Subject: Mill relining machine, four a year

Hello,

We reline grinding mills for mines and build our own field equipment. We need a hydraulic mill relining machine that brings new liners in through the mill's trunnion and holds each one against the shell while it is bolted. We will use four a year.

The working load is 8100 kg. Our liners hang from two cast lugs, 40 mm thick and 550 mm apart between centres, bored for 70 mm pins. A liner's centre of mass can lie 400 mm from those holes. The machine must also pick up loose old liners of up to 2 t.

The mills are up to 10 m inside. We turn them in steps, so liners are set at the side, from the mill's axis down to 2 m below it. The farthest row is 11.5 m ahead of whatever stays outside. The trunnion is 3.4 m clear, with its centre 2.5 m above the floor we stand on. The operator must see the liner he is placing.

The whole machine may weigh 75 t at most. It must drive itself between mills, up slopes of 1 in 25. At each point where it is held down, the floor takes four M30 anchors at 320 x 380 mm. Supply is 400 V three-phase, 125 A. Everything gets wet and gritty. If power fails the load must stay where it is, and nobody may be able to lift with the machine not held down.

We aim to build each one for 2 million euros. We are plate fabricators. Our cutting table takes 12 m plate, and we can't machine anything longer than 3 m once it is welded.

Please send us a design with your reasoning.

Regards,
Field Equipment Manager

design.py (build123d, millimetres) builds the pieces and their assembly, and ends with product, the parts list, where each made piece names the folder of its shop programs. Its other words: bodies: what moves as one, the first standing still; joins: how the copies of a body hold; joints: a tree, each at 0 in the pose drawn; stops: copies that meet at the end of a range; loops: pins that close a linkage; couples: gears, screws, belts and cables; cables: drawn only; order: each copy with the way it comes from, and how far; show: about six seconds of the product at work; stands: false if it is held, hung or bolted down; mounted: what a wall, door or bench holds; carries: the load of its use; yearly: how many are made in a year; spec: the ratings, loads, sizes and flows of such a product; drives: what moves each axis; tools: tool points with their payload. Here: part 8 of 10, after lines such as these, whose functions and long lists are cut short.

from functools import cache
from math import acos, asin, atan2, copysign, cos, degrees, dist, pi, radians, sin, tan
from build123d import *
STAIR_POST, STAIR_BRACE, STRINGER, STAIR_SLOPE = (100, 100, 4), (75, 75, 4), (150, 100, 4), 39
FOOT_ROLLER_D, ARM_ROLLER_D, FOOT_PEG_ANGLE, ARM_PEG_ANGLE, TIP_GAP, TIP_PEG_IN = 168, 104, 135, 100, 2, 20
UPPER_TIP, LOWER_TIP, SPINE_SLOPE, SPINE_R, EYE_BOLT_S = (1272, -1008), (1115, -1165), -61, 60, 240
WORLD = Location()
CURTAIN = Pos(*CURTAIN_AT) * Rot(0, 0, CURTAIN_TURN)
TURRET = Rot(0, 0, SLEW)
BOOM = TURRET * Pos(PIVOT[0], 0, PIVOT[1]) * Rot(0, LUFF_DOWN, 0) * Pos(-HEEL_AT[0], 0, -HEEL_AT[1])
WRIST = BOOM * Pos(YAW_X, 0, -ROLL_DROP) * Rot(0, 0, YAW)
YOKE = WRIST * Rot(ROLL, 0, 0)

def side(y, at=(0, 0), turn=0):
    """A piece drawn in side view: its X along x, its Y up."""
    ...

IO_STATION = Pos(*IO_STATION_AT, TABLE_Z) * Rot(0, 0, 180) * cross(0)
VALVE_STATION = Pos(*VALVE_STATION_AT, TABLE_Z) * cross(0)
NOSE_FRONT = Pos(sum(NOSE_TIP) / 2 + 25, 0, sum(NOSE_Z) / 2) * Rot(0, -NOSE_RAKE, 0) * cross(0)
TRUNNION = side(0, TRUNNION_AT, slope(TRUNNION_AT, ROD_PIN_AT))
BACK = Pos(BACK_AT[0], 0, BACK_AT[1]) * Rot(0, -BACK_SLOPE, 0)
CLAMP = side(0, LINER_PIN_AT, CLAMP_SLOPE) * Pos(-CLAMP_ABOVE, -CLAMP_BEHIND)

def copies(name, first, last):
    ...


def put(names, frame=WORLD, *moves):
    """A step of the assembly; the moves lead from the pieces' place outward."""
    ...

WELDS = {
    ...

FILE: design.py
    "Station wall-1": ["Turret table-1"], "Station wall-2": ["Turret table-1"], "Station screen-1": ["Turret table-1"],
    "Lamp mast-1": ["Turret table-1"], "Mast cap-4": ["Lamp mast-1"], "Chair bracket-1": ["Turret table-1"],
    "Chair bracket-2": ["Turret table-1"], "Chair runner-1": ["Chair bracket-1", "Chair bracket-2"],
    "Chair runner-2": ["Chair bracket-1", "Chair bracket-2"], "Column spigot-1": ["Turret table-1"], "Table valance-1": ["Turret table-1"],
    "Column quadrant-1": ["Console column-1"], "Console block-1": ["Console column-1"],
    "Console floor-1": ["Console block-1"], "Console end-1": ["Console floor-1"], "Console end-2": ["Console floor-1"],
    "Handlebar-1": ["Console end-1"], "Handlebar-2": ["Console end-2"], "Joystick pod-1": ["Handlebar-1"], "Joystick pod-2": ["Handlebar-2"],
    "Module hood end-1": ["Module hood-1"], "Module hood end-2": ["Module hood-1"], "Valve hood end-1": ["Valve hood-1"],
    "Valve hood end-2": ["Valve hood-1"], "Base web-1": ["Base floor-1"], "Base web-2": ["Base floor-1"],
    "Base tail-1": ["Base floor-1", "Base web-1", "Base web-2"], "Anchor lug-1": ["Base tail-1"], "Anchor lug-2": ["Base tail-1"],
    "Base roof-1": ["Base web-1", "Base web-2", "Base tail-1"], "Base collar-1": ["Base floor-1", "Base web-1", "Base web-2", "Base roof-1"],
    "Heel plate-1": ["Base floor-1", "Base web-1"], "Heel plate-2": ["Base floor-1", "Base web-2"], "Heel hub-1": ["Heel plate-1"],
    "Heel hub-2": ["Heel plate-2"], "Base doubler-1": ["Base web-1"], "Base doubler-2": ["Base web-2"],
    "Cheek pad-1": ["Base floor-1", "Base web-1", "Base roof-1", "Base collar-1"],
    "Cheek pad-2": ["Base floor-1", "Base web-2", "Base roof-1", "Base collar-1"], "Lug block-1": ["Cheek pad-1"], "Lug block-2": ["Cheek pad-2"],
    "Luff lug-1": ["Lug block-1"], "Luff lug-2": ["Lug block-2"], "Lug cap-1": ["Base collar-1", "Cheek pad-1", "Lug block-1", "Luff lug-1"],
    "Lug cap-2": ["Base collar-1", "Cheek pad-2", "Lug block-2", "Luff lug-2"], "Lug wing-1": ["Cheek pad-1", "Lug block-1", "Luff lug-1"],
    "Lug wing-2": ["Cheek pad-2", "Lug block-2", "Luff lug-2"], "Middle tail-1": ["Middle chord-1"], "Anchor lug-3": ["Middle tail-1"],
    "Anchor lug-4": ["Middle tail-1"], "Middle web-1": ["Middle chord-1", "Middle tail-1"], "Middle web-2": ["Middle chord-1", "Middle tail-1"],
    "Middle chord-2": ["Middle tail-1", "Middle web-1", "Middle web-2"],
    "Middle collar-1": ["Middle chord-1", "Middle chord-2", "Middle web-1", "Middle web-2"], "Puck boss-1": ["Middle web-1"],
    "Puck boss-2": ["Middle web-2"], "Fly lug-1": ["Fly chord-1"], "Fly lug-2": ["Fly chord-1"], "Fly web-1": ["Fly chord-1"],
    "Fly web-2": ["Fly chord-1"], "Fly chord-2": ["Fly web-1", "Fly web-2"],
    "Head plate-1": ["Fly chord-1", "Fly chord-2", "Fly web-1", "Fly web-2"], "Footrest plate-1": ["Footrest frame-1"],
    "Chair post-1": ["Footrest plate-1"], "Chair post-2": ["Footrest plate-1"], "Chair pan-1": ["Chair post-1", "Chair post-2"],
    "Armrest post-1": ["Chair pan-1"], "Armrest-1": ["Armrest post-1"], "Arm plate-1": ["Armrest-1"], "Arm plate-2": ["Armrest-1"],
    "Head lid-1": ["Head cover-1"], "Stop hood-1": ["Head cover-1"], "Bulkhead-1": ["Wrist top-1"],
    "Wrist skirt-1": ["Wrist top-1", "Bulkhead-1"], "Wrist skirt-2": ["Wrist top-1", "Bulkhead-1"], "Tail shelf-1": ["Bulkhead-1"],
    "Yoke side-1": ["Yoke flange-1"], "Yoke side-2": ["Yoke flange-1"], "Yoke roof-1": ["Yoke side-1", "Yoke side-2"],
    "Idler arm-1": ["Idler hub-1"], "Idler arm-2": ["Idler hub-1"], "Pinion guard end-1": ["Pinion guard-1"],
    "Pinion guard end-2": ["Pinion guard-2"], "Motor guard end-1": ["Motor guard-1"], "Grapple lug-1": ["Grapple back-1"],
    "Grapple lug-2": ["Grapple back-1"], "Grapple side-1": ["Grapple back-1"], "Grapple side-2": ["Grapple back-1"],
    "Grapple top-1": ["Grapple back-1", "Grapple side-1", "Grapple side-2"], "Foot side-1": ["Grapple side-1"], "Foot side-2": ["Grapple side-2"],
    "Foot core-1": ["Foot side-1", "Foot side-2"], "Cheek spacer-1": ["Grapple side-1"], "Cheek spacer-2": ["Grapple side-2"],
    "Grapple cheek-1": ["Cheek spacer-1"], "Grapple cheek-2": ["Cheek spacer-2"], "Cheek spacer-3": ["Grapple cheek-1"],
    "Cheek spacer-4": ["Grapple cheek-2"], "Grapple cheek-3": ["Cheek spacer-3"], "Grapple cheek-4": ["Cheek spacer-4"],
    "Arm side-1": ["Arm core-1"], "Arm side-2": ["Arm core-1"], "Jack cheek-1": ["Counterweight beam-1", "Counterweight beam-2", "Tail beam-1"],
    "Jack cheek-2": ["Counterweight beam-1", "Counterweight beam-2", "Tail beam-1"],
    "Jack cheek-3": ["Counterweight beam-1", "Counterweight beam-2", "Tail beam-1"],
    "Jack cheek-4": ["Counterweight beam-1", "Counterweight beam-2", "Tail beam-1"], "Jack shelf-1": ["Jack cheek-1", "Jack cheek-2"],
    "Jack shelf-2": ["Jack cheek-3", "Jack cheek-4"], "Trough leg-1": ["Keel plate-1"], "Trough leg-2": ["Keel plate-1"],
    "Carrier trough-1": ["Trough leg-1", "Trough leg-2"], "Tail ledge-1": ["Beam web-1"], "Slipper cheek-1": ["Slipper-1"],
    "Track strip-1": ["Inner web-1", "Track-1"], "Tail ledge-2": ["Beam web-2"], "Slipper cheek-2": ["Slipper-2"],
    "Track strip-2": ["Inner web-2", "Track-2"], "Inner tail-2": ["Inner flange-1", "Inner web-1", "Inner web-2"],
    "Inner toe board-1": ["Deck plate-1"], "Inner toe board-2": ["Deck plate-2"], "Gate loop-1": ["Gate stile-1"],
    "Gate hinge leaf-1": ["Gate stile-1"], "Gate hinge-1": ["Stanchion-3"], "Gate hinge leaf-2": ["Gate stile-1"],
    "Gate hinge-2": ["Stanchion-3"], "Gate loop-2": ["Gate stile-2"], "Gate hinge leaf-3": ["Gate stile-2"], "Gate hinge-3": ["Stanchion-9"],
    "Gate hinge leaf-4": ["Gate stile-2"], "Gate hinge-4": ["Stanchion-9"], "Hoop bar-1": ["Guard hoop-1"],
    "Landing toe board-1": ["Guard hoop-1"], "Picket-1": ["Hoop bar-1", "Landing toe board-1"], "Picket-2": ["Hoop bar-1", "Landing toe board-1"],
    "Picket-3": ["Hoop bar-1", "Landing toe board-1"], "Gate hinge leaf-5": ["Guard hoop-1"], "Gate hinge-5": ["Corner stanchion-2"],
    "Gate hinge leaf-6": ["Guard hoop-1"], "Gate hinge-6": ["Corner stanchion-2"], "Side gate bar-1": ["Side gate hoop-1"],
    "Side gate board-1": ["Side gate hoop-1"], "Picket-4": ["Side gate bar-1", "Side gate board-1"],
    "Picket-5": ["Side gate bar-1", "Side gate board-1"], "Picket-6": ["Side gate bar-1", "Side gate board-1"],
    "Side gate hinge leaf-1": ["Side gate hoop-1"], "Side gate hinge-1": ["Corner stanchion-1"], "Side gate hinge leaf-2": ["Side gate hoop-1"],
    "Side gate hinge-2": ["Corner stanchion-1"], "Side gate bar-2": ["Side gate hoop-2"], "Side gate board-2": ["Side gate hoop-2"],
    "Picket-7": ["Side gate bar-2", "Side gate board-2"], "Picket-8": ["Side gate bar-2", "Side gate board-2"],
    "Picket-9": ["Side gate bar-2", "Side gate board-2"], "Side gate hinge leaf-3": ["Side gate hoop-2"],
    "Side gate hinge-3": ["Corner stanchion-2"], "Side gate hinge leaf-4": ["Side gate hoop-2"], "Side gate hinge-4": ["Corner stanchion-2"],
    "Tread-6": ["Stringer-1", "Stringer-2"], "Tread-7": ["Stringer-1", "Stringer-2"], "Stringer foot-1": ["Stair sill-1"],
    "Fork pocket-1": ["Stair sill-1", "Stair sill-2"], "Stringer foot-2": ["Stair sill-2"], "Fork pocket-2": ["Stair sill-1", "Stair sill-2"],
    "Flap bracket-1": ["Stair tie-4"], "Flap bracket-2": ["Stair tie-4"], "End flap-1": ["Landing plate-1", "Flap bracket-1", "Flap bracket-2"],
    "Flap bracket-3": ["Landing beam-1"], "Flap bracket-4": ["Landing beam-1"],
    "Side flap-1": ["Landing plate-1", "Flap bracket-3", "Flap bracket-4"], "Flap bracket-5": ["Landing beam-2"],
    "Flap bracket-6": ["Landing beam-2"], "Side flap-2": ["Landing plate-1", "Flap bracket-5", "Flap bracket-6"],
    "Roller arch-1": ["Mouth doubler-1"], "Heel plug-1": ["Base web-1"], "Rub strip-1": ["Grapple side-1"], "Roller arch-2": ["Mouth doubler-2"],
    "Heel plug-2": ["Base web-2"], "Rub strip-2": ["Grapple side-2"], "Curtain post-1": ["Mast cap-1"], "Stop guard-1": ["Nose front-1"],
    "Runner cap-1": ["Chair runner-1"], "Runner cap-2": ["Chair runner-2"], "Runner cap-3": ["Chair runner-1"],
    "Runner cap-4": ["Chair runner-2"],
}
PRESSED = {
    "Link bush-5": "Yoke side-1", "Link bush-6": "Yoke side-2",
    "Yaw dowel-1": "Ring seat-1", "Yaw dowel-2": "Ring seat-1",
    "Flange dowel-1": "Beam flange-1", "Flange dowel-2": "Beam flange-1", "Flange dowel-3": "Beam flange-1", "Flange dowel-4": "Beam flange-1",
    "Roller bush-1": "Mouth roller-1", "Roller bush-2": "Mouth roller-2", "Rail plug-1": "Handrail-1", "Rail plug-2": "Handrail-2",
    "Rail plug-3": "Handrail-3", "Rail plug-4": "Handrail-4", "Rail plug-5": "Handrail-5", "Rail plug-6": "Handrail-6",
    "Rail plug-7": "Handrail-7", "Rail plug-8": "Handrail-8", "Rail plug-9": "End handrail-3", "Rail plug-10": "End handrail-4",
    "Rail plug-11": "End handrail-3", "Rail plug-12": "End handrail-4", "Rail plug-13": "End handrail-7", "Rail plug-14": "End handrail-8",
    "Rail plug-15": "End handrail-7", "Rail plug-16": "End handrail-8", "Rail plug-17": "Flight rail-1", "Rail plug-18": "Flight rail-1",
    "Rail plug-19": "Flight rail-2", "Rail plug-20": "Flight rail-2", "Rail plug-21": "Flight rail-3", "Rail plug-22": "Flight rail-3",
    "Rail plug-23": "Flight rail-4", "Rail plug-24": "Flight rail-4", "Luff bush-1": "Turret cheek-1", "Luff bush-2": "Turret cheek-2",
    "Blanking plug-1": "Base doubler-1", "Blanking plug-2": "Base doubler-2", "Blanking plug-5": "Middle web-1",
    "Blanking plug-6": "Middle web-1", "Blanking plug-7": "Middle web-2", "Blanking plug-8": "Middle web-2", "Pivot bush-1": "Heel hub-1",
    "Pivot bush-2": "Heel hub-2", "Pivot bush-3": "Heel hub-1", "Pivot bush-4": "Heel hub-2", "Luff bush-3": "Luff lug-1",
    "Luff bush-4": "Luff lug-2", "Yaw dowel-3": "Wrist top-1", "Yaw dowel-4": "Wrist top-1", "Idler bush-1": "Idler hub-1",
    "Idler bush-2": "Idler hub-1", "Link bush-1": "Push link-1", "Link bush-2": "Push link-1", "Link bush-3": "Push link-2",
    "Link bush-4": "Push link-2", "Pitch bush-1": "Grapple lug-1", "Pitch bush-2": "Grapple lug-2", "Liner pin bush-1": "Grapple side-1",
    "Liner pin bush-2": "Grapple side-2", "Socket dome-1": "Grapple cheek-3", "Socket dome-2": "Grapple cheek-3",
    "Socket dome-3": "Grapple cheek-4", "Socket dome-4": "Grapple cheek-4", "Arm bush-1": "Arm side-1", "Arm bush-2": "Arm side-2",
    "Blanking plug-3": "Base roof-1", "Blanking plug-4": "Base roof-1",
}

# The inner beam is run out while the shoes and rollers go into the mouth.
RUN_OUT = {"aside": dict.fromkeys([
    "Inner flange-1", "Inner flange-2", "Inner lug-1", "Inner lug-2", "Inner web-1", "Inner web-2", "Inner tail-1", "Inner tail-2", "Slipper-1",
    "Slipper-2", "Track-1", "Track-2", "Beam flange-1", *copies("Flange dowel", 1, 4), "Beam cylinder rod-1", "Anchor pin-1",
    *copies("Wiper screw", 1, 3), "Slipper cheek-1", "Slipper cheek-2", "Track strip-1", "Track strip-2", *copies("Slipper shim", 1, 8),
    *copies("Slipper pad", 1, 8), *copies("Slipper screw", 39, 70),
], [-900, 0, 0])}
ORDER = [
    {"group": "chassis frame", "steps": [
        put(["Keel plate-1"]),
        put(["Box floor-1"], WORLD, (-30, 0, 0)),
        put(["Box web-1", "Box web-2"], WORLD, (0, 0, 30)),
        put(copies("Box rib", 1, 4), WORLD, (0, 0, 280)),
        put(["Box end-1"], WORLD, (0, -80, 0)),
        put(["Box end-2"], WORLD, (0, 70, 0)),
        put(["Girder-1", "Girder-2"], WORLD, (0, 0, 850)),
        put(["Counterweight beam-1"], WORLD, (480, 0, 0)),
        put(["Counterweight beam-2"], WORLD, (300, 0, 0)),
        put(["Tail beam-1"], WORLD, (120, 0, 0)),
        put(copies("Jack cheek", 1, 4), WORLD, (0, 0, -30)),
        put(["Jack shelf-1", "Jack shelf-2"], WORLD, (0, 0, -30)),
        put(copies("Saddle", 1, 4), WORLD, (0, 0, 30)),
        put(copies("Guide block", 1, 4), WORLD, (0, 0, 30)),
        put(["Wheel shelf-1"], WORLD, (0, -30, 0)),
        put(["Wheel shelf-2"], WORLD, (0, 40, 0)),
        put(["Wheel shelf-3"], WORLD, (0, -30, 0)),
        put(["Wheel shelf-4"], WORLD, (0, 40, 0)),
        put(["Sill-1", "Sill-2"], WORLD, (0, 0, 30)),
        put(copies("Deck bearer", 1, 8), WORLD, (0, 0, 240)),
        put(["Tray-1"], WORLD, (0, -30, 0)),
        put(["Pump tray-1"], WORLD, (0, 40, 0)),
        put(["Tray gusset-1", "Tray gusset-2"], WORLD, (0, 0, 1140)),
        put(["Tray gusset-3", "Tray gusset-4"], WORLD, (0, 1030, 0)),
        put(["Trough leg-1", "Trough leg-2"], WORLD, (0, 0, 1330)),
        put(["Carrier trough-1"], WORLD, (0, 0, 900)),
    ]},
    {"group": "outrigger 1", "steps": [
        put(["Outrigger flange-1"]),
        put(["Outrigger gusset-1", "Outrigger gusset-2"], WORLD, (0, -30, 0)),
        put(["Outrigger toe-1"], WORLD, (0, 0, -230)),
    ]},
    {"group": "outrigger 2", "steps": [
        put(["Outrigger flange-2"]),
        put(["Outrigger gusset-3", "Outrigger gusset-4"], WORLD, (0, 30, 0)),
        put(["Outrigger toe-2"], WORLD, (0, 0, -230)),
    ]},
    {"group": "outrigger 3", "steps": [
        put(["Outrigger flange-3"]),
        put(["Rear gusset-1", "Rear gusset-2"], WORLD, (30, 0, 0)),
        put(["Outrigger toe-3"], WORLD, (0, 0, -230)),
    ]},
    {"group": "outrigger 4", "steps": [
        put(["Outrigger flange-4"]),
        put(["Rear gusset-3", "Rear gusset-4"], WORLD, (30, 0, 0)),
        put(["Outrigger toe-4"], WORLD, (0, 0, -230)),
    ]},
    {"group": "wheel fork 1", "steps": [
        put(["Fork crown-1"]),
        put(["Fork leg-1", "Fork leg-2"], WORLD, (0, 0, -30)),
    ]},
    {"group": "wheel unit 1", "steps": [
        put(["@wheel fork 1"]),
        put(["Worm drive housing-1", "Worm drive ring-1"], WORLD, (0, 0, 30)),
        put(copies("Worm drive bolt", 1, 12), WORLD, (0, 0, -100)),
        put(["Wheel motor-1", "Wheel-1"], WORLD, (0, 0, -460)),
        put(copies("Roll bolt", 1, 4), WORLD, (0, -90, 0)),
        put(copies("Roll bolt", 5, 8), WORLD, (0, 100, 0)),
    ]},
    {"group": "wheel fork 2", "steps": [
        put(["Fork crown-2"]),
        put(["Fork leg-3", "Fork leg-4"], WORLD, (0, 0, -30)),
    ]},
    {"group": "wheel unit 2", "steps": [
        put(["@wheel fork 2"]),
        put(["Worm drive housing-2", "Worm drive ring-2"], WORLD, (0, 0, 30)),
        put(copies("Worm drive bolt", 13, 24), WORLD, (0, 0, -100)),
        put(["Wheel motor-2", "Wheel-2"], WORLD, (0, 0, -460)),
        put(copies("Roll bolt", 9, 12), WORLD, (0, -90, 0)),
        put(copies("Roll bolt", 13, 16), WORLD, (0, 100, 0)),
    ]},
    {"group": "wheel fork 3", "steps": [
        put(["Fork crown-3"]),
        put(["Fork leg-5", "Fork leg-6"], WORLD, (0, 0, -30)),
    ]},
    {"group": "wheel unit 3", "steps": [
        put(["@wheel fork 3"]),
        put(["Worm drive housing-3", "Worm drive ring-3"], WORLD, (0, 0, 30)),
        put(copies("Worm drive bolt", 25, 36), WORLD, (0, 0, -100)),
        put(["Wheel motor-3", "Wheel-3"], WORLD, (0, 0, -460)),
        put(copies("Roll bolt", 17, 20), WORLD, (0, -90, 0)),
        put(copies("Roll bolt", 21, 24), WORLD, (0, 100, 0)),
    ]},
    {"group": "wheel fork 4", "steps": [
        put(["Fork crown-4"]),
        put(["Fork leg-7", "Fork leg-8"], WORLD, (0, 0, -30)),
    ]},
    {"group": "wheel unit 4", "steps": [
        put(["@wheel fork 4"]),
        put(["Worm drive housing-4", "Worm drive ring-4"], WORLD, (0, 0, 30)),
        put(copies("Worm drive bolt", 37, 48), WORLD, (0, 0, -100)),
        put(["Wheel motor-4", "Wheel-4"], WORLD, (0, 0, -460)),
        put(copies("Roll bolt", 25, 28), WORLD, (0, -90, 0)),
        put(copies("Roll bolt", 29, 32), WORLD, (0, 100, 0)),
    ]},
    {"group": "floor mount 1", "steps": [
        put(["Mount foot-1"]),
        put(["Mount column-1"], WORLD, (0, 0, 30)),
        put(["Mount head-1"], WORLD, (0, 0, 30)),
    ]},
    {"group": "floor mount 2", "steps": [
        put(["Mount foot-2"]),
        put(["Mount column-2"], WORLD, (0, 0, 30)),
        put(["Mount head-2"], WORLD, (0, 0, 30)),
    ]},
    {"group": "floor mount 3", "steps": [
        put(["Mount foot-3"]),
        put(["Mount head-3"], WORLD, (0, 0, 30)),
    ]},
    {"group": "floor mount 4", "steps": [
        put(["Mount foot-4"]),
        put(["Mount head-4"], WORLD, (0, 0, 30)),
    ]},
    {"group": "drive stand", "steps": [
        put(["Stand foot-1"]),
        put(["Stand upright-1"], WORLD, (0, 0, 30)),
        put(["Stand back-1"], WORLD, (30, 0, 0)),
        put(["Stand gusset-1"], WORLD, (-100, 0, 0)),
        put(["Stand gusset-2"], WORLD, (0, 240, 0)),
    ]},
    {"group": "beam drive", "steps": [
        put(["@drive stand"]),
        put(["Beam gearbox-1", "Beam pinion-1"], WORLD, (0, -230, 0)),
        put([*copies("Gearbox bolt", 1, 8), "Gearbox bolt-11", "Gearbox bolt-12"], WORLD, (0, -470, 0)),
        put(["Gearbox bolt-9"], WORLD, (0, -80, 0), (-230, 0, 0)),
        put(["Gearbox bolt-10"], WORLD, (0, -120, 0), (340, 0, 0)),
    ]},
    {"group": "outer beam", "steps": [
        put(["Beam floor-1"]),
        put(["Beam lug-1", "Beam lug-2"], WORLD, (0, 0, 30)),
        put(copies("Diaphragm", 1, 3), WORLD, (0, 0, 30)),
        put(["Beam web-1"], WORLD, (0, -100, 0)),
        put(["Beam web-2"], WORLD, (0, 100, 0)),
        put(["Beam roof-1"], WORLD, (0, 0, 30)),
        put(["Mouth doubler-1"], WORLD, (0, -90, 0)),
        put(["Mouth doubler-2"], WORLD, (0, 80, 0)),
        put(["Roller arch-1"], WORLD, (0, -40, 0)),
        put(["Roller arch-2"], WORLD, (0, 40, 0)),
        put(["Ledge-1", "Tail ledge-1"], WORLD, (0, -80, 0)),
        put(["Ledge-2", "Tail ledge-2"], WORLD, (0, 90, 0)),
    ]},
    {"group": "inner beam", "steps": [
        put(["Inner flange-1"]),
        put(["Inner lug-1", "Inner lug-2"], WORLD, (0, 0, 30)),
        put(["Inner web-1", "Inner web-2"], WORLD, (0, 0, 30)),
        put(["Inner tail-1", "Inner tail-2"], WORLD, (0, 0, 540)),
        put(["Inner flange-2"], WORLD, (0, 0, 30)),
        put(["Slipper-1"], WORLD, (0, -40, 0)),
        put(["Slipper-2"], WORLD, (0, 40, 0)),
        put(["Slipper cheek-1"], WORLD, (0, -40, 0)),
        put(["Slipper cheek-2"], WORLD, (0, 40, 0)),
        put(["Track-1"], WORLD, (0, -130, 0)),
        put(["Track-2"], WORLD, (0, 130, 0)),
        put(["Track strip-1"], WORLD, (0, -130, 0)),
        put(["Track strip-2"], WORLD, (0, 130, 0)),
        put(["Beam flange-1"], WORLD, (-30, 0, 0)),
    ]},
    {"group": "inner beam unit", "steps": [
        put(["@inner beam"]),
        put(copies("Flange dowel", 1, 4), WORLD, (-110, 0, 0)),
        put(["Beam cylinder-1", "Beam cylinder rod-1"], WORLD, (2510, 0, 0)),
        put(["Anchor pin-1"], WORLD, (0, 470, 0)),
        put(copies("Wiper screw", 1, 3), WORLD, (0, 340, 0)),
        put(copies("Slipper shim", 1, 4), WORLD, (0, -80, 0)),
        put(copies("Slipper shim", 5, 8), WORLD, (0, 80, 0)),
        put(copies("Slipper pad", 1, 4), WORLD, (0, -80, 0)),
        put(copies("Slipper pad", 5, 8), WORLD, (0, 80, 0)),
        put(copies("Slipper screw", 39, 54), WORLD, (0, -120, 0)),
        put(copies("Slipper screw", 55, 70), WORLD, (0, 120, 0)),
    ]},
    {"group": "shoe frame 1", "steps": [
        put(["Shoe block-1"]),
        put(["Shoe cheek-1"], WORLD, (0, 30, 0)),
    ]},
    {"group": "mouth shoe 1", "steps": [
        put(["@shoe frame 1"]),
        put(["Guide shim-13"], WORLD, (0, 0, 30)),
        put(["Guide pad-13"], WORLD, (0, 0, 30)),
        put(["Guide pad screw-25", "Guide pad screw-26"], WORLD, (0, 0, 90)),
    ]},
    {"group": "shoe frame 2", "steps": [
        put(["Shoe block-2"]),
        put(["Shoe cheek-2"], WORLD, (0, -30, 0)),
    ]},
    {"group": "mouth shoe 2", "steps": [
        put(["@shoe frame 2"]),
        put(["Guide shim-14"], WORLD, (0, 0, 30)),
        put(["Guide pad-14"], WORLD, (0, 0, 30)),
        put(["Guide pad screw-27", "Guide pad screw-28"], WORLD, (0, 0, 90)),
    ]},
    {"group": "mouth roller 1", "steps": [
        put(["Mouth roller-1"]),
        put(["Roller bush-1"], WORLD, (0, -90, 0)),
    ]},
    {"group": "mouth roller 2", "steps": [
        put(["Mouth roller-2"]),
        put(["Roller bush-2"], WORLD, (0, 90, 0)),
    ]},
    {"group": "cart frame", "steps": [
        put(["Cart bed-1"]),
        put(["Cart side-1", "Cart side-2"], WORLD, (0, 0, -30)),
        put(["Cart hook-1", "Cart hook-2"], WORLD, (0, 0, -100)),
    ]},
    {"group": "cradle", "steps": [
        put(["Cradle plate-1"]),
        put(["Cradle rib-1", "Cradle rib-2"], WORLD, (0, 0, 30)),
    ]},
    {"group": "cart", "steps": [
        put(["@cart frame"]),
        put(["Cart wheel-1", "Cart wheel-2"], WORLD, (0, 65, 0), (1320, 0, 0)),
        put(["Cart wheel-3", "Cart wheel-4"], WORLD, (0, -65, 0), (1320, 0, 0)),
        put(["Cart wheel nut-1", "Cart wheel nut-2"], WORLD, (0, -60, 0)),
        put(["Cart wheel nut-3", "Cart wheel nut-4"], WORLD, (0, 60, 0)),
        put(["Guide shim-15", "Guide shim-17"], WORLD, (-480, 0, 0)),
        put(["Guide pad-15", "Guide pad-17"], WORLD, (-480, 0, 0)),
        put(["Guide shim-16", "Guide shim-18"], WORLD, (480, 0, 0)),
        put(["Guide pad-16", "Guide pad-18"], WORLD, (480, 0, 0)),
        put(copies("Guide pad screw", 29, 32), WORLD, (0, 85, 0), (1340, 0, 0)),
        put(copies("Guide pad screw", 33, 36), WORLD, (0, -85, 0), (1340, 0, 0)),
        put(["Grease nipple-21", "Grease nipple-23"], WORLD, (-80, 0, 0)),
        put(["Grease nipple-22", "Grease nipple-24"], WORLD, (80, 0, 0)),
        put(["Worm drive housing-5", "Worm drive ring-5"], WORLD, (0, 0, 30)),
        put(copies("Worm drive bolt", 137, 148), WORLD, (0, 0, -100)),
        put(["@cradle"], WORLD, (0, 0, 30)),
        put(copies("Worm drive bolt", 149, 160), WORLD, (0, 0, 100)),
        put(["Lifting eye-2"], WORLD, (60, 0, 0)),
        put(["Lifting eye-3"], WORLD, (0, 0, -300)),
    ]},
    {"group": "beam", "steps": [
        put(["@outer beam"]),
        put(copies("Side rail", 1, 5), WORLD, (0, -100, 0)),
        put(copies("Side rail", 6, 10), WORLD, (0, 100, 0)),
        put(copies("Worm drive bolt", 97, 116), WORLD, (0, -110, 0)),
        put(copies("Worm drive bolt", 117, 136), WORLD, (0, 110, 0)),
        put(["Buffer-1", "Buffer-2", "Guard bolt-1", *copies("Guard bolt", 3, 6)], WORLD, (0, -100, 0)),
        put(["Buffer-3", "Buffer-4", "Guard bolt-2", *copies("Guard bolt", 7, 10)], WORLD, (0, 100, 0)),
        put(["Rack-1"], WORLD, (0, 0, -30)),
        put(copies("Slipper screw", 17, 38), WORLD, (0, 0, -180)),
        put(["Stop block-1", "Stop block-2"], WORLD, (0, 0, -30)),
        put(copies("Race bolt", 1, 6), WORLD, (0, 0, -120)),
        put(["@inner beam unit"], WORLD, (-7380, 0, 0)),
        put(["Anchor pin-2"], WORLD, (0, 570, 0)),
        put(copies("Wiper screw", 4, 6), WORLD, (0, 440, 0)),
        put(["@mouth shoe 1"], WORLD, (-720, 0, 0), (0, -300, 0)) | RUN_OUT,
        put(["@mouth shoe 2"], WORLD, (-720, 0, 0), (0, 300, 0)) | RUN_OUT,
        put(["@mouth roller 1"], WORLD, (-300, 0, 0), (0, -300, 0)) | RUN_OUT,
        put(["@mouth roller 2"], WORLD, (-300, 0, 0), (0, 300, 0)) | RUN_OUT,
        put(["Roller pin-1"], WORLD, (0, -210, 0)),
        put(["Roller pin-2"], WORLD, (0, 210, 0)),
        put(["Drop cap-1"], WORLD, (0, -30, 0)),
        put(["Drop cap-2"], WORLD, (0, 40, 0)),
        put(copies("Cap screw", 1, 5), WORLD, (0, -60, 0)),
        put(copies("Cap screw", 6, 10), WORLD, (0, 60, 0)),
        put([*copies("Grease nipple", 13, 16), "Button nipple-1"], WORLD, (0, -90, 0)),
        put([*copies("Grease nipple", 17, 20), "Button nipple-2"], WORLD, (0, 90, 0)),
        put(["Wear shim-1", "Wear shim-2"], WORLD, (-115, 0, 0), (0, 0, 600)),
        put(["Wear pad-1", "Wear pad-2"], WORLD, (-115, 0, 0), (0, 0, 600)),
        put(["Long peg-1", "Long peg-2"], WORLD, (0, -80, 0)),
        put(["Long peg-3", "Long peg-4"], WORLD, (0, 80, 0)),
        put(copies("Long peg", 5, 8), WORLD, (0, 0, -90)),
        put(["Beam wiper-1"], WORLD, (0, -210, 0)),
        put(["Beam wiper-2"], WORLD, (0, 210, 0)),
        put(copies("Wiper screw", 7, 10), WORLD, (-35, 0, 0), (0, 0, 320)),
        put(["@cart"], WORLD, (3080, 0, 0)),
        put(["Stop block-3"], WORLD, (0, -30, 0)),
        put(["Stop block-4"], WORLD, (0, 40, 0)),
        put(copies("Race bolt", 7, 9), WORLD, (0, -120, 0)),
        put(copies("Race bolt", 10, 12), WORLD, (0, 120, 0)),
        put(["Winch-1", "Winch drum-1"], WORLD, (0, 0, 30)),
        put(copies("Unit bolt", 17, 20), WORLD, (0, 0, 270)),
        put(["Hose reel-1"], WORLD, (0, 0, 30)),
        put(["Unit bolt-21", "Unit bolt-22"], WORLD, (0, 0, 360)),
        put(["Return sheave-1"], WORLD, (0, 0, 70)),
    ]},
    {"group": "guide cap 1", "steps": [
        put(["Guide cap-1"]),
        put(["Guide shim-19"], WORLD, (0, 0, -30)),
        put(["Guide pad-19"], WORLD, (0, 0, -30)),
        put(["Guide pad screw-37", "Guide pad screw-38"], WORLD, (0, 0, -90)),
        put(["Grease nipple-25"], WORLD, (-70, 0, 0)),
    ]},
    {"group": "guide cap 2", "steps": [
        put(["Guide cap-2"]),
        put(["Guide shim-20"], WORLD, (0, 0, -30)),
        put(["Guide pad-20"], WORLD, (0, 0, -30)),
        put(["Guide pad screw-39", "Guide pad screw-40"], WORLD, (0, 0, -90)),
        put(["Grease nipple-26"], WORLD, (-70, 0, 0)),
    ]},
    {"group": "guide cap 3", "steps": [
        put(["Guide cap-3"]),
        put(["Guide shim-21"], WORLD, (0, 0, -30)),
        put(["Guide pad-21"], WORLD, (0, 0, -30)),
        put(["Guide pad screw-41", "Guide pad screw-42"], WORLD, (0, 0, -90)),
        put(["Grease nipple-27"], WORLD, (70, 0, 0)),
    ]},

    {"group": "guide cap 4", "steps": [
        put(["Guide cap-4"]),
        put(["Guide shim-22"], WORLD, (0, 0, -30)),
        put(["Guide pad-22"], WORLD, (0, 0, -30)),
        put(["Guide pad screw-43", "Guide pad screw-44"], WORLD, (0, 0, -90)),
        put(["Grease nipple-28"], WORLD, (70, 0, 0)),
    ]},
    {"group": "deck 1", "steps": [
        put(["Deck tie-1"]),
        put(["Deck beam-1"], WORLD, (0, 0, 30)),
        put(copies("Deck tie", 2, 4), WORLD, (0, 0, -30)),
        put(["Deck beam-2"], WORLD, (0, 0, 30)),
        put(["Deck joist-1"], WORLD, (-130, 0, 0)),
        put(copies("Deck joist", 2, 5), WORLD, (0, 0, 190)),
        put(["Deck joist-6"], WORLD, (130, 0, 0)),
        put(["Deck plate-1"], WORLD, (0, 0, 40)),
        put(["Side toe board-1", "Side toe board-2"], WORLD, (0, 0, 40)),
        put(["End toe board-1", "End toe board-2", "Inner toe board-1"], WORLD, (0, 0, 40)),
        put(copies("Stanchion", 1, 6), WORLD, (0, -40, 0)),
        put(["Stanchion-13", "Stanchion-14"], WORLD, (-40, 0, 0)),
        put(["Stanchion-15", "Stanchion-16"], WORLD, (40, 0, 0)),
        put(copies("Handrail", 1, 4), WORLD, (2570, 0, 0)),
        put(copies("End handrail", 1, 4), WORLD, (0, -970, 0)),
        put(["Closure bend-1"], WORLD, (0, -70, 0)),
        put(["Closure bend-2"], WORLD, (0, 70, 0)),
        put(["Closure bend-5"], WORLD, (-70, 0, 0)),
        put(["Closure bend-6"], WORLD, (-30, 0, 0), (0, 0, 530)),
        put(["Gate strike-1"], WORLD, (-60, -30, 0)),
        put(["Mast cap-1"], WORLD, (0, 0, 40)),
        put(["Curtain post-1"], WORLD, (0, 0, 30)),
        put(["Curtain arm-1"], CURTAIN, (60, 0, 0)),
        put(["Curtain bar-1"], CURTAIN, (0, -60, 0)),
        put(["Mast cap-2"], WORLD, (0, 0, 40)),
        put(["Beacon mast-1"], WORLD, (0, 0, 30)),
        put(["Mast cap-3"], WORLD, (0, 0, 30)),
    ]},
    {"group": "deck 2", "steps": [
        put(["Deck tie-5"]),
        put(["Deck beam-3"], WORLD, (0, 0, 30)),
        put(copies("Deck tie", 6, 8), WORLD, (0, 0, -30)),
        put(["Deck beam-4"], WORLD, (0, 0, 30)),
        put(["Deck joist-7"], WORLD, (-130, 0, 0)),
        put(copies("Deck joist", 8, 11), WORLD, (0, 0, 190)),
        put(["Deck joist-12"], WORLD, (130, 0, 0)),
        put(["Deck plate-2"], WORLD, (0, 0, 40)),
        put(["Side toe board-3", "Side toe board-4"], WORLD, (0, 0, 30)),
        put(["End toe board-3", "End toe board-4", "Inner toe board-2"], WORLD, (0, 0, 30)),
        put(copies("Stanchion", 7, 12), WORLD, (0, 40, 0)),
        put(["Stanchion-17", "Stanchion-18"], WORLD, (-40, 0, 0)),
        put(["Stanchion-19", "Stanchion-20"], WORLD, (40, 0, 0)),
        put(copies("Handrail", 5, 8), WORLD, (2570, 0, 0)),
        put(copies("End handrail", 5, 8), WORLD, (0, -970, 0)),
        put(["Closure bend-3"], WORLD, (0, -70, 0)),
        put(["Closure bend-4"], WORLD, (0, 70, 0)),
        put(["Closure bend-7"], WORLD, (-70, 0, 0)),
        put(["Closure bend-8"], WORLD, (-30, 0, 0), (0, 0, 530)),
        put(["Gate strike-2"], WORLD, (-60, 30, 0)),
    ]},
    {"group": "deck gate 1", "steps": [
        put(["Gate stile-1"]),
        put(["Gate loop-1"], WORLD, (40, 0, 0)),
        put(["Gate hinge-1", "Gate hinge leaf-1"], WORLD, (0, 60, 0)),
        put(["Gate hinge-2", "Gate hinge leaf-2"], WORLD, (0, 60, 0)),
    ]},
    {"group": "deck gate 2", "steps": [
        put(["Gate stile-2"]),
        put(["Gate loop-2"], WORLD, (40, 0, 0)),
        put(["Gate hinge-3", "Gate hinge leaf-3"], WORLD, (0, -60, 0)),
        put(["Gate hinge-4", "Gate hinge leaf-4"], WORLD, (0, -60, 0)),
    ]},
    {"group": "end gate", "steps": [
        put(["Guard hoop-1"]),
        put(["Hoop bar-1", "Landing toe board-1"], WORLD, (60, 0, 0)),
        put(copies("Picket", 1, 3), WORLD, (60, 0, 0)),
        put(["Gate hinge-5", "Gate hinge leaf-5"], WORLD, (60, 0, 0)),
        put(["Gate hinge-6", "Gate hinge leaf-6"], WORLD, (60, 0, 0)),
    ]},
    {"group": "side gate 1", "steps": [
        put(["Side gate hoop-1"]),
        put(["Side gate bar-1", "Side gate board-1"], WORLD, (0, 60, 0)),
        put(copies("Picket", 4, 6), WORLD, (0, 60, 0)),
        put(["Side gate hinge-1", "Side gate hinge leaf-1"], WORLD, (0, 60, 0)),
        put(["Side gate hinge-2", "Side gate hinge leaf-2"], WORLD, (0, 60, 0)),
    ]},
    {"group": "side gate 2", "steps": [
        put(["Side gate hoop-2"]),
        put(["Side gate bar-2", "Side gate board-2"], WORLD, (0, -60, 0)),
        put(copies("Picket", 7, 9), WORLD, (0, -60, 0)),
        put(["Side gate hinge-3", "Side gate hinge leaf-3"], WORLD, (0, -60, 0)),
        put(["Side gate hinge-4", "Side gate hinge leaf-4"], WORLD, (0, -60, 0)),
    ]},
    {"group": "stair frame", "steps": [
        put(["Stair post-1"]),
        put(["Stair sill-1"], WORLD, (30, 0, 0)),
        put(["Landing beam-1"], WORLD, (30, 0, 0)),
        put(["Stair tie-1"], WORLD, (0, 30, 0)),
        put(["Stair post-2"], WORLD, (0, 30, 0)),
        put(["Stair sill-2"], WORLD, (30, 0, 0)),
        put(["Landing beam-2"], WORLD, (30, 0, 0)),
        put(copies("Stair tie", 2, 5), WORLD, (0, 0, 140)),
        put(["Side brace-1"], WORLD, (0, -120, 0)),
        put(["Side brace-2"], WORLD, (0, 120, 0)),
        put(["End brace-1"], WORLD, (120, 0, 0)),
        put(["Stringer-1"], WORLD, (0, -130, 0)),
        put(["Stringer-2"], WORLD, (0, 130, 0)),
        put(["Stringer foot-1", "Stringer foot-2", "Fork pocket-1", "Fork pocket-2"], WORLD, (0, 0, -40)),
        put(copies("Tread", 1, 7), WORLD, (510, 0, 0)),
        put(copies("Castor pad", 1, 4), WORLD, (0, 0, -40)),
        put(["Landing plate-1"], WORLD, (0, 0, 30)),
        put(["Flap bracket-1", "Flap bracket-2"], WORLD, (-40, 0, 0)),
        put(["Flap bracket-3", "Flap bracket-4"], WORLD, (0, -40, 0)),
        put(["Flap bracket-5", "Flap bracket-6"], WORLD, (0, 40, 0)),
        put(["End flap-1", "Side flap-1", "Side flap-2"], WORLD, (0, 0, 40)),
        put(["Corner stanchion-1", "Corner stanchion-2"], WORLD, (0, 0, 30)),
        put(copies("Flight stanchion", 1, 3), WORLD, (0, -40, 0)),
        put(copies("Inner flight stanchion", 1, 3), WORLD, (0, 40, 0)),
        put(["Gate strike-3"], WORLD, (-30, 60, 0)),
        put(["Side gate strike-1"], WORLD, (-60, 45, 0)),
        put(["Side gate strike-2"], WORLD, (-60, -45, 0)),
        put(copies("Flight rail", 1, 4), Rot(0, STAIR_SLOPE, 0), (-2270, 0, 0)),
    ]},
    {"group": "stair", "steps": [
        put(["@stair frame"]),
        put(["@end gate"], WORLD, (80, 0, 0), (0, 0, 950)),
        put(["@side gate 1"], WORLD, (15, 15, 0), (0, 0, 950)),
        put(["@side gate 2"], WORLD, (45, -15, 0), (0, 0, 950)),
        put(["Rail plug-17", "Rail plug-19", "Rail plug-21", "Rail plug-23"], Rot(0, STAIR_SLOPE, 0), (-350, 0, 0)),
        put(["Rail plug-18", "Rail plug-20", "Rail plug-22", "Rail plug-24"], Rot(0, STAIR_SLOPE, 0), (700, 0, 0)),
        put(["Castor fork-1", "Castor wheel-1"], WORLD, (0, 0, -30)),
        put(["Castor fork-2", "Castor wheel-2"], WORLD, (0, 0, -30)),
        put(["Castor fork-3", "Castor wheel-3"], WORLD, (0, 0, -30)),
        put(["Castor fork-4", "Castor wheel-4"], WORLD, (0, 0, -30)),
        put(copies("Guard bolt", 11, 26), WORLD, (0, 0, -240)),
    ]},
    {"group": "nose", "steps": [
        put(["Nose floor-1"]),
        put(["Nose side-1", "Nose side-2"], WORLD, (0, 0, 30)),
        put(["Nose front-1"], NOSE_FRONT, (0, 0, -70)),
        put(["Stop guard-1"], NOSE_FRONT, (0, 0, -70)),
        put(["Ring seat-1"], WORLD, (0, 0, 30)),
        put(["Front doubler-1"], WORLD, (0, -440, 0)),
        put(["Front doubler-2"], WORLD, (0, 440, 0)),
        put(["Middle doubler-1"], WORLD, (0, -440, 0)),
        put(["Middle doubler-2"], WORLD, (0, 440, 0)),
        put(["Rear doubler-1"], WORLD, (0, -440, 0)),
        put(["Rear doubler-2"], WORLD, (0, 440, 0)),
        put(["Nose flange-1"], WORLD, (30, 0, 0)),
        put(copies("Flange rib", 1, 6), WORLD, (0, 0, 100)),
    ]},
    {"group": "turret frame", "steps": [
        put(["Turret table-1"]),
        put(["Ring spacer-1"], TURRET, (0, 0, -30)),
        put(["Turret skirt-1"], TURRET, (0, 0, -30)),
        put(["Turret apron-1"], TURRET, (0, 0, -240)),
        put(["Turret cheek-1", "Turret cheek-2"], TURRET, (0, 0, 30)),
        put(["Pivot lug-1", "Pivot lug-2"], TURRET, (0, 0, 30)),
        put(["Station wall-1", "Station wall-2"], TURRET, (0, 0, 30)),
        put(["Station screen-1"], TURRET, (0, 0, 30)),
        put(["Lamp mast-1"], TURRET, (0, 0, 30)),
        put(["Mast cap-4"], TURRET, (0, 0, 30)),
        put(["Chair bracket-1", "Chair bracket-2"], TURRET, (0, 0, 30)),
        put(["Chair runner-1", "Chair runner-2"], TURRET, (0, 0, 30)),
        put(["Runner cap-1", "Runner cap-2"], TURRET, (-30, 0, 0)),
        put(["Runner cap-3", "Runner cap-4"], TURRET, (30, 0, 0)),
        put(["Column spigot-1"], TURRET, (0, 0, 180)),
        put(["Table valance-1"], TURRET, (0, -60, 0)),
    ]},
    {"group": "console frame", "steps": [
        put(["Console column-1"]),
        put(["Column quadrant-1"], TURRET, (0, 0, -30)),
        put(["Console block-1"], TURRET, (0, 0, 30)),
        put(["Console floor-1"], TURRET, (0, 0, 30)),
        put(["Console end-1", "Console end-2"], TURRET, (0, 0, 30)),
        put(["Handlebar-1"], TURRET, (0, -40, 0)),
        put(["Handlebar-2"], TURRET, (0, 40, 0)),
        put(["Joystick pod-1", "Joystick pod-2"], TURRET, (-40, 0, 0)),
    ]},
    {"group": "turret", "steps": [
        put(["@turret frame"]),
        put(["Luff bush-1"], TURRET, (0, -110, 0)),
        put(["Luff bush-2"], TURRET, (0, 120, 0)),
        put(["Slewing ring-1", "Slewing race-1"], TURRET, (0, 0, -30)),
        put(copies("Ring bolt", 1, 40), TURRET, (0, 0, -180)),
    ]},
    {"group": "module hood", "steps": [
        put(["Module hood-1"]),
        put(["Module hood end-1"], TURRET, (40, 0, 0)),
        put(["Module hood end-2"], TURRET, (-40, 0, 0)),
        put(["Hood handle-1"], TURRET * IO_STATION, (0, 0, -30)),
        put(["Handle nut-1"], TURRET * IO_STATION, (0, 0, 20), (0, -80, 0)),
        put(["Hood handle-2"], TURRET * IO_STATION, (0, 0, 30)),
        put(["Handle nut-2"], TURRET * IO_STATION, (0, 0, -20), (0, -80, 0)),
    ]},
    {"group": "valve hood", "steps": [
        put(["Valve hood-1"]),
        put(["Valve hood end-1"], TURRET, (-40, 0, 0)),
        put(["Valve hood end-2"], TURRET, (40, 0, 0)),
        put(["Hood handle-3"], TURRET * VALVE_STATION, (0, 0, -30)),
        put(["Handle nut-3"], TURRET * VALVE_STATION, (0, 0, 20), (0, -80, 0)),
        put(["Hood handle-4"], TURRET * VALVE_STATION, (0, 0, 30)),
        put(["Handle nut-4"], TURRET * VALVE_STATION, (0, 0, -20), (0, -80, 0)),
    ]},
    {"group": "base section", "steps": [
        put(["Base floor-1"]),
        put(["Base web-1", "Base web-2"], BOOM, (0, 0, 40)),
        put(["Base tail-1"], BOOM, (-90, 0, 0)),
        put(["Anchor lug-1", "Anchor lug-2"], BOOM, (40, 0, 0)),
        put(["Base roof-1"], BOOM, (0, 0, 40)),
        put(["Base collar-1"], BOOM, (40, 0, 0)),
        put(["Heel plug-1"], BOOM, (0, -40, 0)),
        put(["Heel plug-2"], BOOM, (0, 40, 0)),
        put(["Heel plate-1"], BOOM, (0, -110, 0)),
        put(["Heel plate-2"], BOOM, (0, 110, 0)),
        put(["Heel hub-1", "Heel hub-2"], BOOM, (0, 160, 0)),
        put(["Base doubler-1"], BOOM, (0, -40, 0)),
        put(["Base doubler-2"], BOOM, (0, 40, 0)),
        put(["Cheek pad-1"], BOOM, (0, -70, 0)),
        put(["Cheek pad-2"], BOOM, (0, 70, 0)),
        put(["Lug block-1"], BOOM, (0, -40, 0)),
        put(["Lug block-2"], BOOM, (0, 40, 0)),
        put(["Luff lug-1"], BOOM, (0, -40, 0)),
        put(["Luff lug-2"], BOOM, (0, 40, 0)),
        put(["Lug cap-1", "Lug cap-2"], BOOM, (0, 0, 100)),
        put(["Lug wing-1"], BOOM, (0, -220, 0)),
        put(["Lug wing-2"], BOOM, (0, 220, 0)),
    ]},
    {"group": "middle section", "steps": [
        put(["Middle chord-1"]),
        put(["Middle tail-1"], BOOM, (0, 0, 40)),
        put(["Anchor lug-3", "Anchor lug-4"], BOOM, (40, 0, 0)),
        put(["Middle web-1"], BOOM, (0, -50, 0)),
        put(["Middle web-2"], BOOM, (0, 50, 0)),
        put(["Middle chord-2"], BOOM, (0, 0, 30)),
        put(["Middle collar-1"], BOOM, (40, 0, 0)),
        put(["Puck boss-1"], BOOM, (0, -40, 0)),
        put(["Puck boss-2"], BOOM, (0, 40, 0)),
    ]},
    {"group": "fly section", "steps": [
        put(["Fly chord-1"]),
        put(["Fly lug-1", "Fly lug-2"], BOOM, (0, 0, 40)),
        put(["Fly web-1", "Fly web-2"], BOOM, (0, 0, 40)),
        put(["Fly chord-2"], BOOM, (0, 0, 40)),
        put(["Head plate-1"], BOOM, (30, 0, 0)),
    ]},
    {"group": "fly unit", "steps": [
        put(["@fly section"]),
        put(["Fly cylinder-1", "Fly cylinder rod-1"], BOOM, (-1350, 0, 0)),
        put(["Anchor pin-3"], BOOM, (0, 180, 0)),
        put(copies("Wiper screw", 11, 13), BOOM, (0, 70, 0)),
        put(["Wear shim-3", "Wear shim-4"], BOOM, (0, 0, -40)),
        put(["Wear pad-3", "Wear pad-4"], BOOM, (0, 0, -40)),
        put(["Wear shim-5", "Wear shim-6"], BOOM, (0, 0, 40)),
        put(["Wear pad-5", "Wear pad-6"], BOOM, (0, 0, 40)),
        put(copies("Pad peg", 1, 6), BOOM, (0, 0, -70)),
        put(copies("Pad peg", 7, 12), BOOM, (0, 0, 70)),
        put(["Wear shim-7"], BOOM, (0, -40, 0)),
        put(["Side pad-1"], BOOM, (0, -40, 0)),
        put(["Wear shim-8"], BOOM, (0, 40, 0)),
        put(["Side pad-2"], BOOM, (0, 40, 0)),
        put(["Pad screw-1", "Pad screw-2"], BOOM, (0, -70, 0)),
        put(["Pad screw-3", "Pad screw-4"], BOOM, (0, 70, 0)),
    ]},
    {"group": "side puck 1", "steps": [
        put(["Puck plug-1"]),
        put(["Puck-1"], BOOM, (0, 40, 0)),
        put(["Puck screw-1"], BOOM, (0, -80, 0)),
    ]},
    {"group": "side puck 2", "steps": [
        put(["Puck plug-2"]),
        put(["Puck-2"], BOOM, (0, -40, 0)),
        put(["Puck screw-2"], BOOM, (0, 80, 0)),
    ]},
    {"group": "middle and fly", "steps": [
        put(["@middle section"]),
        put(["@fly unit"], BOOM, (2750, 0, 0)),
        put(["Middle cylinder-1", "Middle cylinder rod-1"], BOOM, (-1240, 0, 0)),
        put(copies("Gearbox bolt", 13, 16), BOOM, (-100, 0, 0)),
        put(["Anchor pin-4"], BOOM, (0, 180, 0)),
        put(copies("Wiper screw", 14, 16), BOOM, (0, 70, 0)),
        put(["Wear shim-9", "Wear shim-10"], BOOM, (0, 0, -40)),
        put(["Wear pad-7", "Wear pad-8"], BOOM, (0, 0, -40)),
        put(["Wear shim-11", "Wear shim-12"], BOOM, (0, 0, 40)),
        put(["Wear pad-9", "Wear pad-10"], BOOM, (0, 0, 40)),
        put(["Wear shim-13", "Wear shim-14"], BOOM, (260, 0, 0), (0, -520, 0)),
        put(["Wear pad-11", "Wear pad-12"], BOOM, (260, 0, 0), (0, -520, 0)),
        put(["Wear shim-15", "Wear shim-16"], BOOM, (260, 0, 0), (0, 0, 140)),
        put(["Wear pad-13", "Wear pad-14"], BOOM, (260, 0, 0), (0, 0, 140)),
        put(copies("Pad peg", 13, 18), BOOM, (0, 0, -70)),
        put(copies("Pad peg", 19, 24), BOOM, (0, 0, 70)),
        put(copies("Pad peg", 25, 30), BOOM, (0, 0, -70)),
        put(copies("Pad peg", 31, 36), BOOM, (0, 0, 70)),
        put(["Wear shim-17"], BOOM, (0, -40, 0)),
        put(["Side pad-3"], BOOM, (0, -40, 0)),
        put(["Wear shim-18"], BOOM, (0, 40, 0)),
        put(["Side pad-4"], BOOM, (0, 40, 0)),
        put(["Pad screw-5", "Pad screw-6"], BOOM, (0, -70, 0)),
        put(["Pad screw-7", "Pad screw-8"], BOOM, (0, 70, 0)),
        put(["@side puck 1"], BOOM, (0, -80, 0)),
        put(["@side puck 2"], BOOM, (0, 80, 0)),
        put(["Grease nipple-29", "Grease nipple-30"], BOOM, (0, 0, -70)),
        put(copies("Grease nipple", 31, 34), BOOM, (0, 0, 70)),
    ]},
    {"group": "boom", "steps": [
        put(["@base section"]),
        put(["@middle and fly"], BOOM, (2590, 0, 0)),
        put(["Anchor pin-5"], BOOM, (0, 180, 0)),
        put(copies("Wiper screw", 17, 19), BOOM, (0, 70, 0)),
        put(["Wear shim-19", "Wear shim-20"], BOOM, (260, 0, 0), (0, -580, 0)),
        put(["Wear pad-15", "Wear pad-16"], BOOM, (260, 0, 0), (0, -580, 0)),
        put(copies("Wear shim", 21, 24), BOOM, (260, 0, 0), (0, 0, 670)),
        put(copies("Wear pad", 17, 20), BOOM, (260, 0, 0), (0, 0, 670)),
        put(copies("Pad peg", 37, 42), BOOM, (0, 0, -70)),
        put(copies("Pad peg", 43, 48), BOOM, (0, 0, 70)),
        put(["Grease nipple-35", "Grease nipple-36"], BOOM, (0, 0, -70)),
        put(copies("Grease nipple", 37, 40), BOOM, (0, 0, 70)),
        put(["Long peg-9", "Long peg-10"], BOOM, (0, -90, 0)),
        put(["Long peg-11", "Long peg-12"], BOOM, (0, 90, 0)),
        put(["Brush-1"], BOOM, (0, -100, 0)),
        put(["Brush-2"], BOOM, (0, 100, 0)),
        put(["Brush-3"], BOOM, (0, 0, 100)),
        put(["Pad retainer-1", "Pad retainer-2"], BOOM, (0, 0, -100)),
        put(["Side retainer-1"], BOOM, (0, -100, 0)),
        put(["Side retainer-2"], BOOM, (0, 100, 0)),
        put(copies("Cover screw", 28, 31), BOOM, (40, 0, 0)),
        put(copies("Cover screw", 15, 20), BOOM, (100, 0, 0)),
        put(copies("Cover screw", 21, 23), BOOM, (25, 0, 0), (0, 0, 70)),
        put(copies("Cover screw", 24, 27), BOOM, (25, 0, 0), (0, -580, 0)),
        put(["Blanking plug-1"], BOOM, (0, -40, 0)),
        put(["Blanking plug-2"], BOOM, (0, 40, 0)),
        put(["Blanking plug-3", "Blanking plug-4"], BOOM, (0, 0, 70)),
        put(["Inclinometer-1"], BOOM, (-40, 0, 0)),
        put(["Brush-4"], BOOM, (0, -100, 0)),
        put(["Brush-5"], BOOM, (0, 100, 0)),
        put(["Brush-6"], BOOM, (0, 0, 140)),
        put(["Pad retainer-3", "Pad retainer-4"], BOOM, (0, 0, -100)),
        put([*copies("Cover screw", 32, 34), *copies("Cover screw", 41, 44)], BOOM, (25, 0, 0), (0, -510, 0)),
        put(copies("Cover screw", 35, 37), BOOM, (25, 0, 0), (0, 70, 0)),
        put(copies("Cover screw", 38, 40), BOOM, (25, 0, 0), (0, 0, 110)),
        put(["Blanking plug-5", "Blanking plug-6"], BOOM, (0, -40, 0)),
        put(["Blanking plug-7", "Blanking plug-8"], BOOM, (0, 40, 0)),
        put(["Duct spacer-1"], BOOM, (0, 0, 40)),
        put(["Pipe duct-1"], BOOM, (0, 0, 40)),
        put(["Wiper screw-20", "Wiper screw-21"], BOOM, (0, 0, 110)),
        put(["Pivot bush-1"], BOOM, (0, 70, 0), (0, 0, 200)),
        put(["Pivot bush-2"], BOOM, (0, -70, 0), (0, 0, 200)),
        put(["Pivot bush-3"], BOOM, (0, -90, 0)),
        put(["Pivot bush-4"], BOOM, (0, 100, 0)),
        put(["Luff bush-3"], BOOM, (0, -120, 0)),
        put(["Luff bush-4"], BOOM, (0, 120, 0)),
    ]},
    {"group": "chair frame", "steps": [
        put(["Footrest frame-1"]),
        put(["Footrest plate-1"], TURRET, (0, 0, 30)),
        put(["Chair post-1", "Chair post-2"], TURRET, (0, 0, 30)),
        put(["Chair pan-1"], TURRET, (0, 0, 30)),
        put(["Armrest post-1"], TURRET, (0, 0, 30)),
        put(["Armrest-1"], TURRET, (0, 0, 30)),
        put(["Arm plate-1", "Arm plate-2"], TURRET, (0, 0, 30)),
    ]},
    {"group": "head cover", "steps": [
        put(["Head cover-1"]),
        put(["Head lid-1"], BOOM, (0, 0, 40)),
        put(["Stop hood-1"], BOOM, (0, -40, 0)),
    ]},
    {"group": "wrist housing", "steps": [
        put(["Wrist top-1"]),
        put(["Bulkhead-1"], WRIST, (0, 0, -40)),
        put(["Wrist skirt-1"], WRIST, (0, -230, 0)),
        put(["Wrist skirt-2"], WRIST, (0, 230, 0)),
        put(["Tail shelf-1"], WRIST, (-40, 0, 0)),
    ]},
    {"group": "wrist unit", "steps": [
        put(["@wrist housing"]),
        put(["Yaw dowel-3", "Yaw dowel-4"], WRIST, (0, 0, 80)),
    ]},
    {"group": "yoke", "steps": [
        put(["Yoke flange-1"]),
        put(["Yoke side-1", "Yoke side-2"], YOKE, (330, 0, 0)),
        put(["Yoke roof-1"], YOKE, (0, 0, 260)),
    ]},
    {"group": "idler", "steps": [
        put(["Idler hub-1"]),
        put(["Idler arm-1"], YOKE, (0, -130, 0)),
        put(["Idler arm-2"], YOKE, (0, 130, 0)),
    ]},
    {"group": "idler unit", "steps": [
        put(["@idler"]),
        put(["Idler bush-1"], YOKE, (0, -100, 0)),
        put(["Idler bush-2"], YOKE, (0, 100, 0)),
    ]},
    {"group": "push link 1", "steps": [
        put(["Push link-1"]),
        put(["Link bush-1", "Link bush-2"], YOKE, (0, -60, 0)),
    ]},
    {"group": "push link 2", "steps": [
        put(["Push link-2"]),
        put(["Link bush-3", "Link bush-4"], YOKE, (0, 60, 0)),
    ]},
    {"group": "pitch linkage", "steps": [
        put(["@idler unit"]),
        put(["Pitch cylinder-1", "Pitch rod-1"], YOKE, (-200, 0, -40)),
        put(["Rod pin-1"], YOKE, (0, 160, 0)),
        put(["Pin disc-1"], YOKE, (0, -40, 0)),
        put(["Pin disc-2"], YOKE, (0, 40, 0)),
        put(["Disc screw-5"], YOKE, (0, -60, 0)),
        put(["Disc screw-6"], YOKE, (0, 60, 0)),
        put(["@push link 1"], YOKE, (0, -110, 0)),
        put(["@push link 2"], YOKE, (0, 110, 0)),
        put(["Knuckle pin-1"], YOKE, (0, 240, 0)),
        put(["Pin disc-3"], YOKE, (0, -40, 0)),
        put(["Pin disc-4"], YOKE, (0, 40, 0)),
        put(["Disc screw-1"], YOKE, (0, -60, 0)),
        put(["Disc screw-2"], YOKE, (0, 60, 0)),
        put(["Grease nipple-41"], YOKE, (0, -60, 0)),
        put(["Grease nipple-42"], YOKE, (0, 60, 0)),
    ]},
    {"group": "yoke unit", "steps": [
        put(["@yoke"]),
        put(["Link bush-5"], YOKE, (0, -60, 0)),
        put(["Link bush-6"], YOKE, (0, 60, 0)),
        put(["@pitch linkage"], YOKE, (0, 0, -15), (415, 0, 0), (600, 0, 120)),
        put(["Pitch pin-1"], YOKE, (0, 390, 0)),
        put(["Trunnion pin-1"], YOKE, (0, -130, 0)),
        put(["Trunnion pin-2"], YOKE, (0, 130, 0)),
        put(["Eye pin screw-5", "Eye pin screw-6"], YOKE * TRUNNION, (0, 70, 0)),
        put(["Grease nipple-59"], YOKE, (0, -60, 0)),
        put(["Grease nipple-60"], YOKE, (0, 60, 0)),
        put(["Grease nipple-61", "Grease nipple-62"], YOKE * TRUNNION, (-450, 0, 0)),
    ]},
    {"group": "pinion guard 1", "steps": [
        put(["Pinion guard-1"]),
        put(["Pinion guard end-1"], WRIST, (40, 0, 0)),
        put(["Grease nipple-43", "Grease nipple-44"], WRIST, (30, 0, 0)),
    ]},
    {"group": "pinion guard 2", "steps": [
        put(["Pinion guard-2"]),
        put(["Pinion guard end-2"], WRIST, (40, 0, 0)),
        put(["Grease nipple-45", "Grease nipple-46"], WRIST, (30, 0, 0)),
    ]},
    {"group": "motor guard", "steps": [
        put(["Motor guard-1"]),
        put(["Motor guard end-1"], WRIST, (-40, 0, 0)),
    ]},
    {"group": "grapple body", "steps": [
        put(["Grapple back-1"]),
        put(["Grapple lug-1"], YOKE, (0, -90, 0)),
        put(["Grapple lug-2"], YOKE, (0, 90, 0)),
        put(["Grapple side-1"], YOKE, (0, -80, 0)),
        put(["Grapple side-2"], YOKE, (0, 80, 0)),
        put(["Rub strip-1", "Rub strip-2"], YOKE, (130, 0, 0)),
        put(["Grapple top-1"], YOKE * BACK, (60, 0, 0)),
        put(["Foot side-1", "Foot side-2"], YOKE, (0, 0, -150)),
        put(["Foot core-1"], YOKE, (0, 0, -450)),
        put(["Clamp seat-1"], YOKE * CLAMP, (500, 0, 0)),
        put(["Cheek spacer-1"], YOKE, (0, -40, 0)),
        put(["Cheek spacer-2"], YOKE, (0, 40, 0)),
        put(["Grapple cheek-1"], YOKE, (0, -40, 0)),
        put(["Grapple cheek-2"], YOKE, (0, 40, 0)),
        put(["Cheek spacer-3"], YOKE, (0, -40, 0)),
        put(["Cheek spacer-4"], YOKE, (0, 40, 0)),
        put(["Grapple cheek-3"], YOKE, (0, -40, 0)),
        put(["Grapple cheek-4"], YOKE, (0, 40, 0)),
    ]},
    {"group": "pin lock 1", "steps": [
        put(["Lock cylinder-1", "Lock rod-1"]),
        put(["Pin dog-1"], YOKE, (0, -50, 0)),
    ]},
    {"group": "pin lock 2", "steps": [
        put(["Lock cylinder-2", "Lock rod-2"]),
        put(["Pin dog-2"], YOKE, (0, 50, 0)),
    ]},
    {"group": "grip arm", "steps": [
        put(["Arm core-1"]),
        put(["Arm side-1"], YOKE, (0, -40, 0)),
        put(["Arm side-2"], YOKE, (0, 40, 0)),
    ]},
    {"group": "grip arm unit", "steps": [
        put(["@grip arm"]),
        put(["Arm bush-1"], YOKE, (0, -80, 0)),
        put(["Arm bush-2"], YOKE, (0, 80, 0)),
        put(["Long peg-14"], YOKE * side(0, turn=ARM_PEG_ANGLE), (-220, 0, 0)),
        put(["Arm roller-1"], YOKE * side(0, turn=ARM_PEG_ANGLE), (-220, 0, 0)),
        put(["Arm pin-1"], YOKE, (0, 250, 0)),
        put(["Tip cap-3"], YOKE, (0, -40, 0)),
        put(["Tip cap-4"], YOKE, (0, 40, 0)),
        put(copies("Tip screw", 11, 14), YOKE, (0, -50, 0)),
        put(copies("Tip screw", 15, 18), YOKE, (0, 50, 0)),
    ]},
    {"group": "grapple", "steps": [
        put(["@grapple body"]),
        put(["Pitch bush-1"], YOKE, (0, -70, 0)),
        put(["Pitch bush-2"], YOKE, (0, 70, 0)),
        put(["Liner pin bush-1"], YOKE, (0, -41, 0), (0, 0, -400)),
        put(["Liner pin bush-2"], YOKE, (0, 41, 0), (0, 0, -400)),
        put(["Grapple manifold-1"], YOKE * BACK, (0, 0, -700)),
        put(["Manifold screw-5", "Manifold screw-6"], YOKE * BACK, (0, 0, -700)),
        put(["@pin lock 1"], YOKE, (0, -6, 0), (570, 0, 0)),
        put(["@pin lock 2"], YOKE, (-240, 0, 0)),
        put(["Station bolt-13", "Station bolt-14"], YOKE, (0, 100, 0)),
        put(["Station bolt-15", "Station bolt-16"], YOKE, (0, -100, 0)),
        put(["Liner pin-1"], YOKE, (0, -360, 0)),
        put(["Liner pin-2"], YOKE, (0, 360, 0)),
        put(["Roll drive bolt-25"], YOKE, (0, -380, 0)),
        put(["Roll drive bolt-26"], YOKE, (0, 380, 0)),
        put(["Clamp cylinder-1", "Clamp ram-1"], YOKE * CLAMP, (450, 0, 0)),
        put(copies("Unit bolt", 45, 48), YOKE * CLAMP, (450, 0, 0)),
        put(["Socket dome-1", "Socket dome-2"], YOKE, (0, -60, 0)),
        put(["Socket dome-3", "Socket dome-4"], YOKE, (0, 60, 0)),
        put(["Dome plug-1", "Dome plug-2"], YOKE, (0, -70, 0)),
        put(["Dome plug-3", "Dome plug-4"], YOKE, (0, 70, 0)),
        put([*copies("Cover screw", 49, 54), "Cover screw-61", "Cover screw-62"], YOKE, (0, -50, 0)),
        put([*copies("Cover screw", 55, 60), "Cover screw-63", "Cover screw-64"], YOKE, (0, 50, 0)),
        put(copies("Pad screw", 9, 13), YOKE, (0, -50, 0)),
        put(copies("Pad screw", 14, 18), YOKE, (0, 50, 0)),
        put(["Long peg-13"], YOKE * side(0, turn=FOOT_PEG_ANGLE), (-220, 0, 0)),
        put(["Foot roller-1"], YOKE * side(0, turn=FOOT_PEG_ANGLE), (-220, 0, 0)),
        put(["Foot pin-1"], YOKE, (0, 260, 0)),
        put(["Tip cap-1"], YOKE, (0, -40, 0)),
        put(["Tip cap-2"], YOKE, (0, 40, 0)),
        put(copies("Tip screw", 3, 6), YOKE, (0, -50, 0)),
        put(copies("Tip screw", 7, 10), YOKE, (0, 50, 0)),
        put(["Grip cylinder-1", "Grip rod-1"], YOKE, (200, 0, 0), (0, 0, 35), (500, 0, 0)),
        put(["Grip anchor pin-1"], YOKE, (0, 340, 0)),
        put(["Pin disc-5"], YOKE, (0, -20, 0), (300, 0, 0)),
        put(["Pin disc-6"], YOKE, (0, 20, 0), (300, 0, 0)),
        put(["Disc screw-3"], YOKE, (0, -60, 0)),
        put(["Disc screw-4"], YOKE, (0, 60, 0)),
        put(["@grip arm unit"], YOKE, (250, 0, 0)),
        put(["Eye pin-1"], YOKE, (0, 250, 0)),
        put(["Eye pin screw-1", "Eye pin screw-2"], YOKE * side(0, turn=SPINE_SLOPE), (0, 70, 0)),
        put(["Lifting eye-1"], YOKE * side(0, turn=SPINE_SLOPE), (0, 60, 0)),
        put(["Arm pivot pin-1"], YOKE, (0, 340, 0)),
        put(["Drop cap-3"], YOKE, (0, -40, 0)),
        put(["Drop cap-4"], YOKE, (0, 40, 0)),
        put(copies("Cap screw", 23, 27), YOKE, (0, -60, 0)),
        put(copies("Cap screw", 28, 32), YOKE, (0, 60, 0)),
        put(["Grease nipple-47"], YOKE, (0, -50, 0)),
        put(["Grease nipple-48"], YOKE, (0, 50, 0)),
        put(["Ring plate-1"], YOKE * BACK, (40, 0, 0)),
        put(copies("Guard bolt", 49, 52), YOKE * BACK, (60, 0, 0)),
        put(["Load ring-1"], YOKE * BACK, (40, 0, 0)),
        put(copies("Gearbox bolt", 17, 20), YOKE * BACK, (170, 0, 0)),
        put(["Grip cover-1"], YOKE * BACK, (80, 0, 0)),
        put(["Guard bolt-53"], YOKE, (0, -30, 0), (0, 0, 300)),
        put(["Guard bolt-54"], YOKE, (0, -25, 0), (0, 0, 190)),
        put(["Guard bolt-55"], YOKE, (0, 30, 0), (0, 0, 300)),
        put(["Guard bolt-56"], YOKE, (0, 25, 0), (0, 0, 190)),
    ]},
    put(["@chassis frame"]),
    put(["@outrigger 1"], WORLD, (0, -30, 0)),
    put(["@outrigger 2"], WORLD, (0, 40, 0)),
    put(["@outrigger 3"], WORLD, (30, 0, 0)),
    put(["@outrigger 4"], WORLD, (30, 0, 0)),
    put(copies("Outrigger bolt", 1, 14), WORLD, (0, -110, 0)),
    put(copies("Outrigger bolt", 15, 28), WORLD, (0, 110, 0)),
    put(copies("Outrigger bolt", 29, 56), WORLD, (110, 0, 0)),
    put(["Jack barrel-1", "Jack rod-1"], WORLD, (0, 0, -330)),
    put(["Jack barrel-2", "Jack rod-2"], WORLD, (0, 0, -330)),
    put(["Jack barrel-3", "Jack rod-3"], WORLD, (0, 0, -330)),
    put(["Jack barrel-4", "Jack rod-4"], WORLD, (0, 0, -330)),
    put(copies("Slipper screw", 1, 16), WORLD, (0, 0, -90)),
    put(["@wheel unit 1"], WORLD, (0, -750, 0)),
    put(["@wheel unit 2"], WORLD, (0, 860, 0)),
    put(["@wheel unit 3"], WORLD, (0, -750, 0)),
    put(["@wheel unit 4"], WORLD, (0, 860, 0)),
    put(copies("Worm drive bolt", 49, 96), WORLD, (0, 0, 100)),
    put(["@floor mount 1"], WORLD, (0, -360, 0)),
    put(["@floor mount 2"], WORLD, (0, 360, 0)),
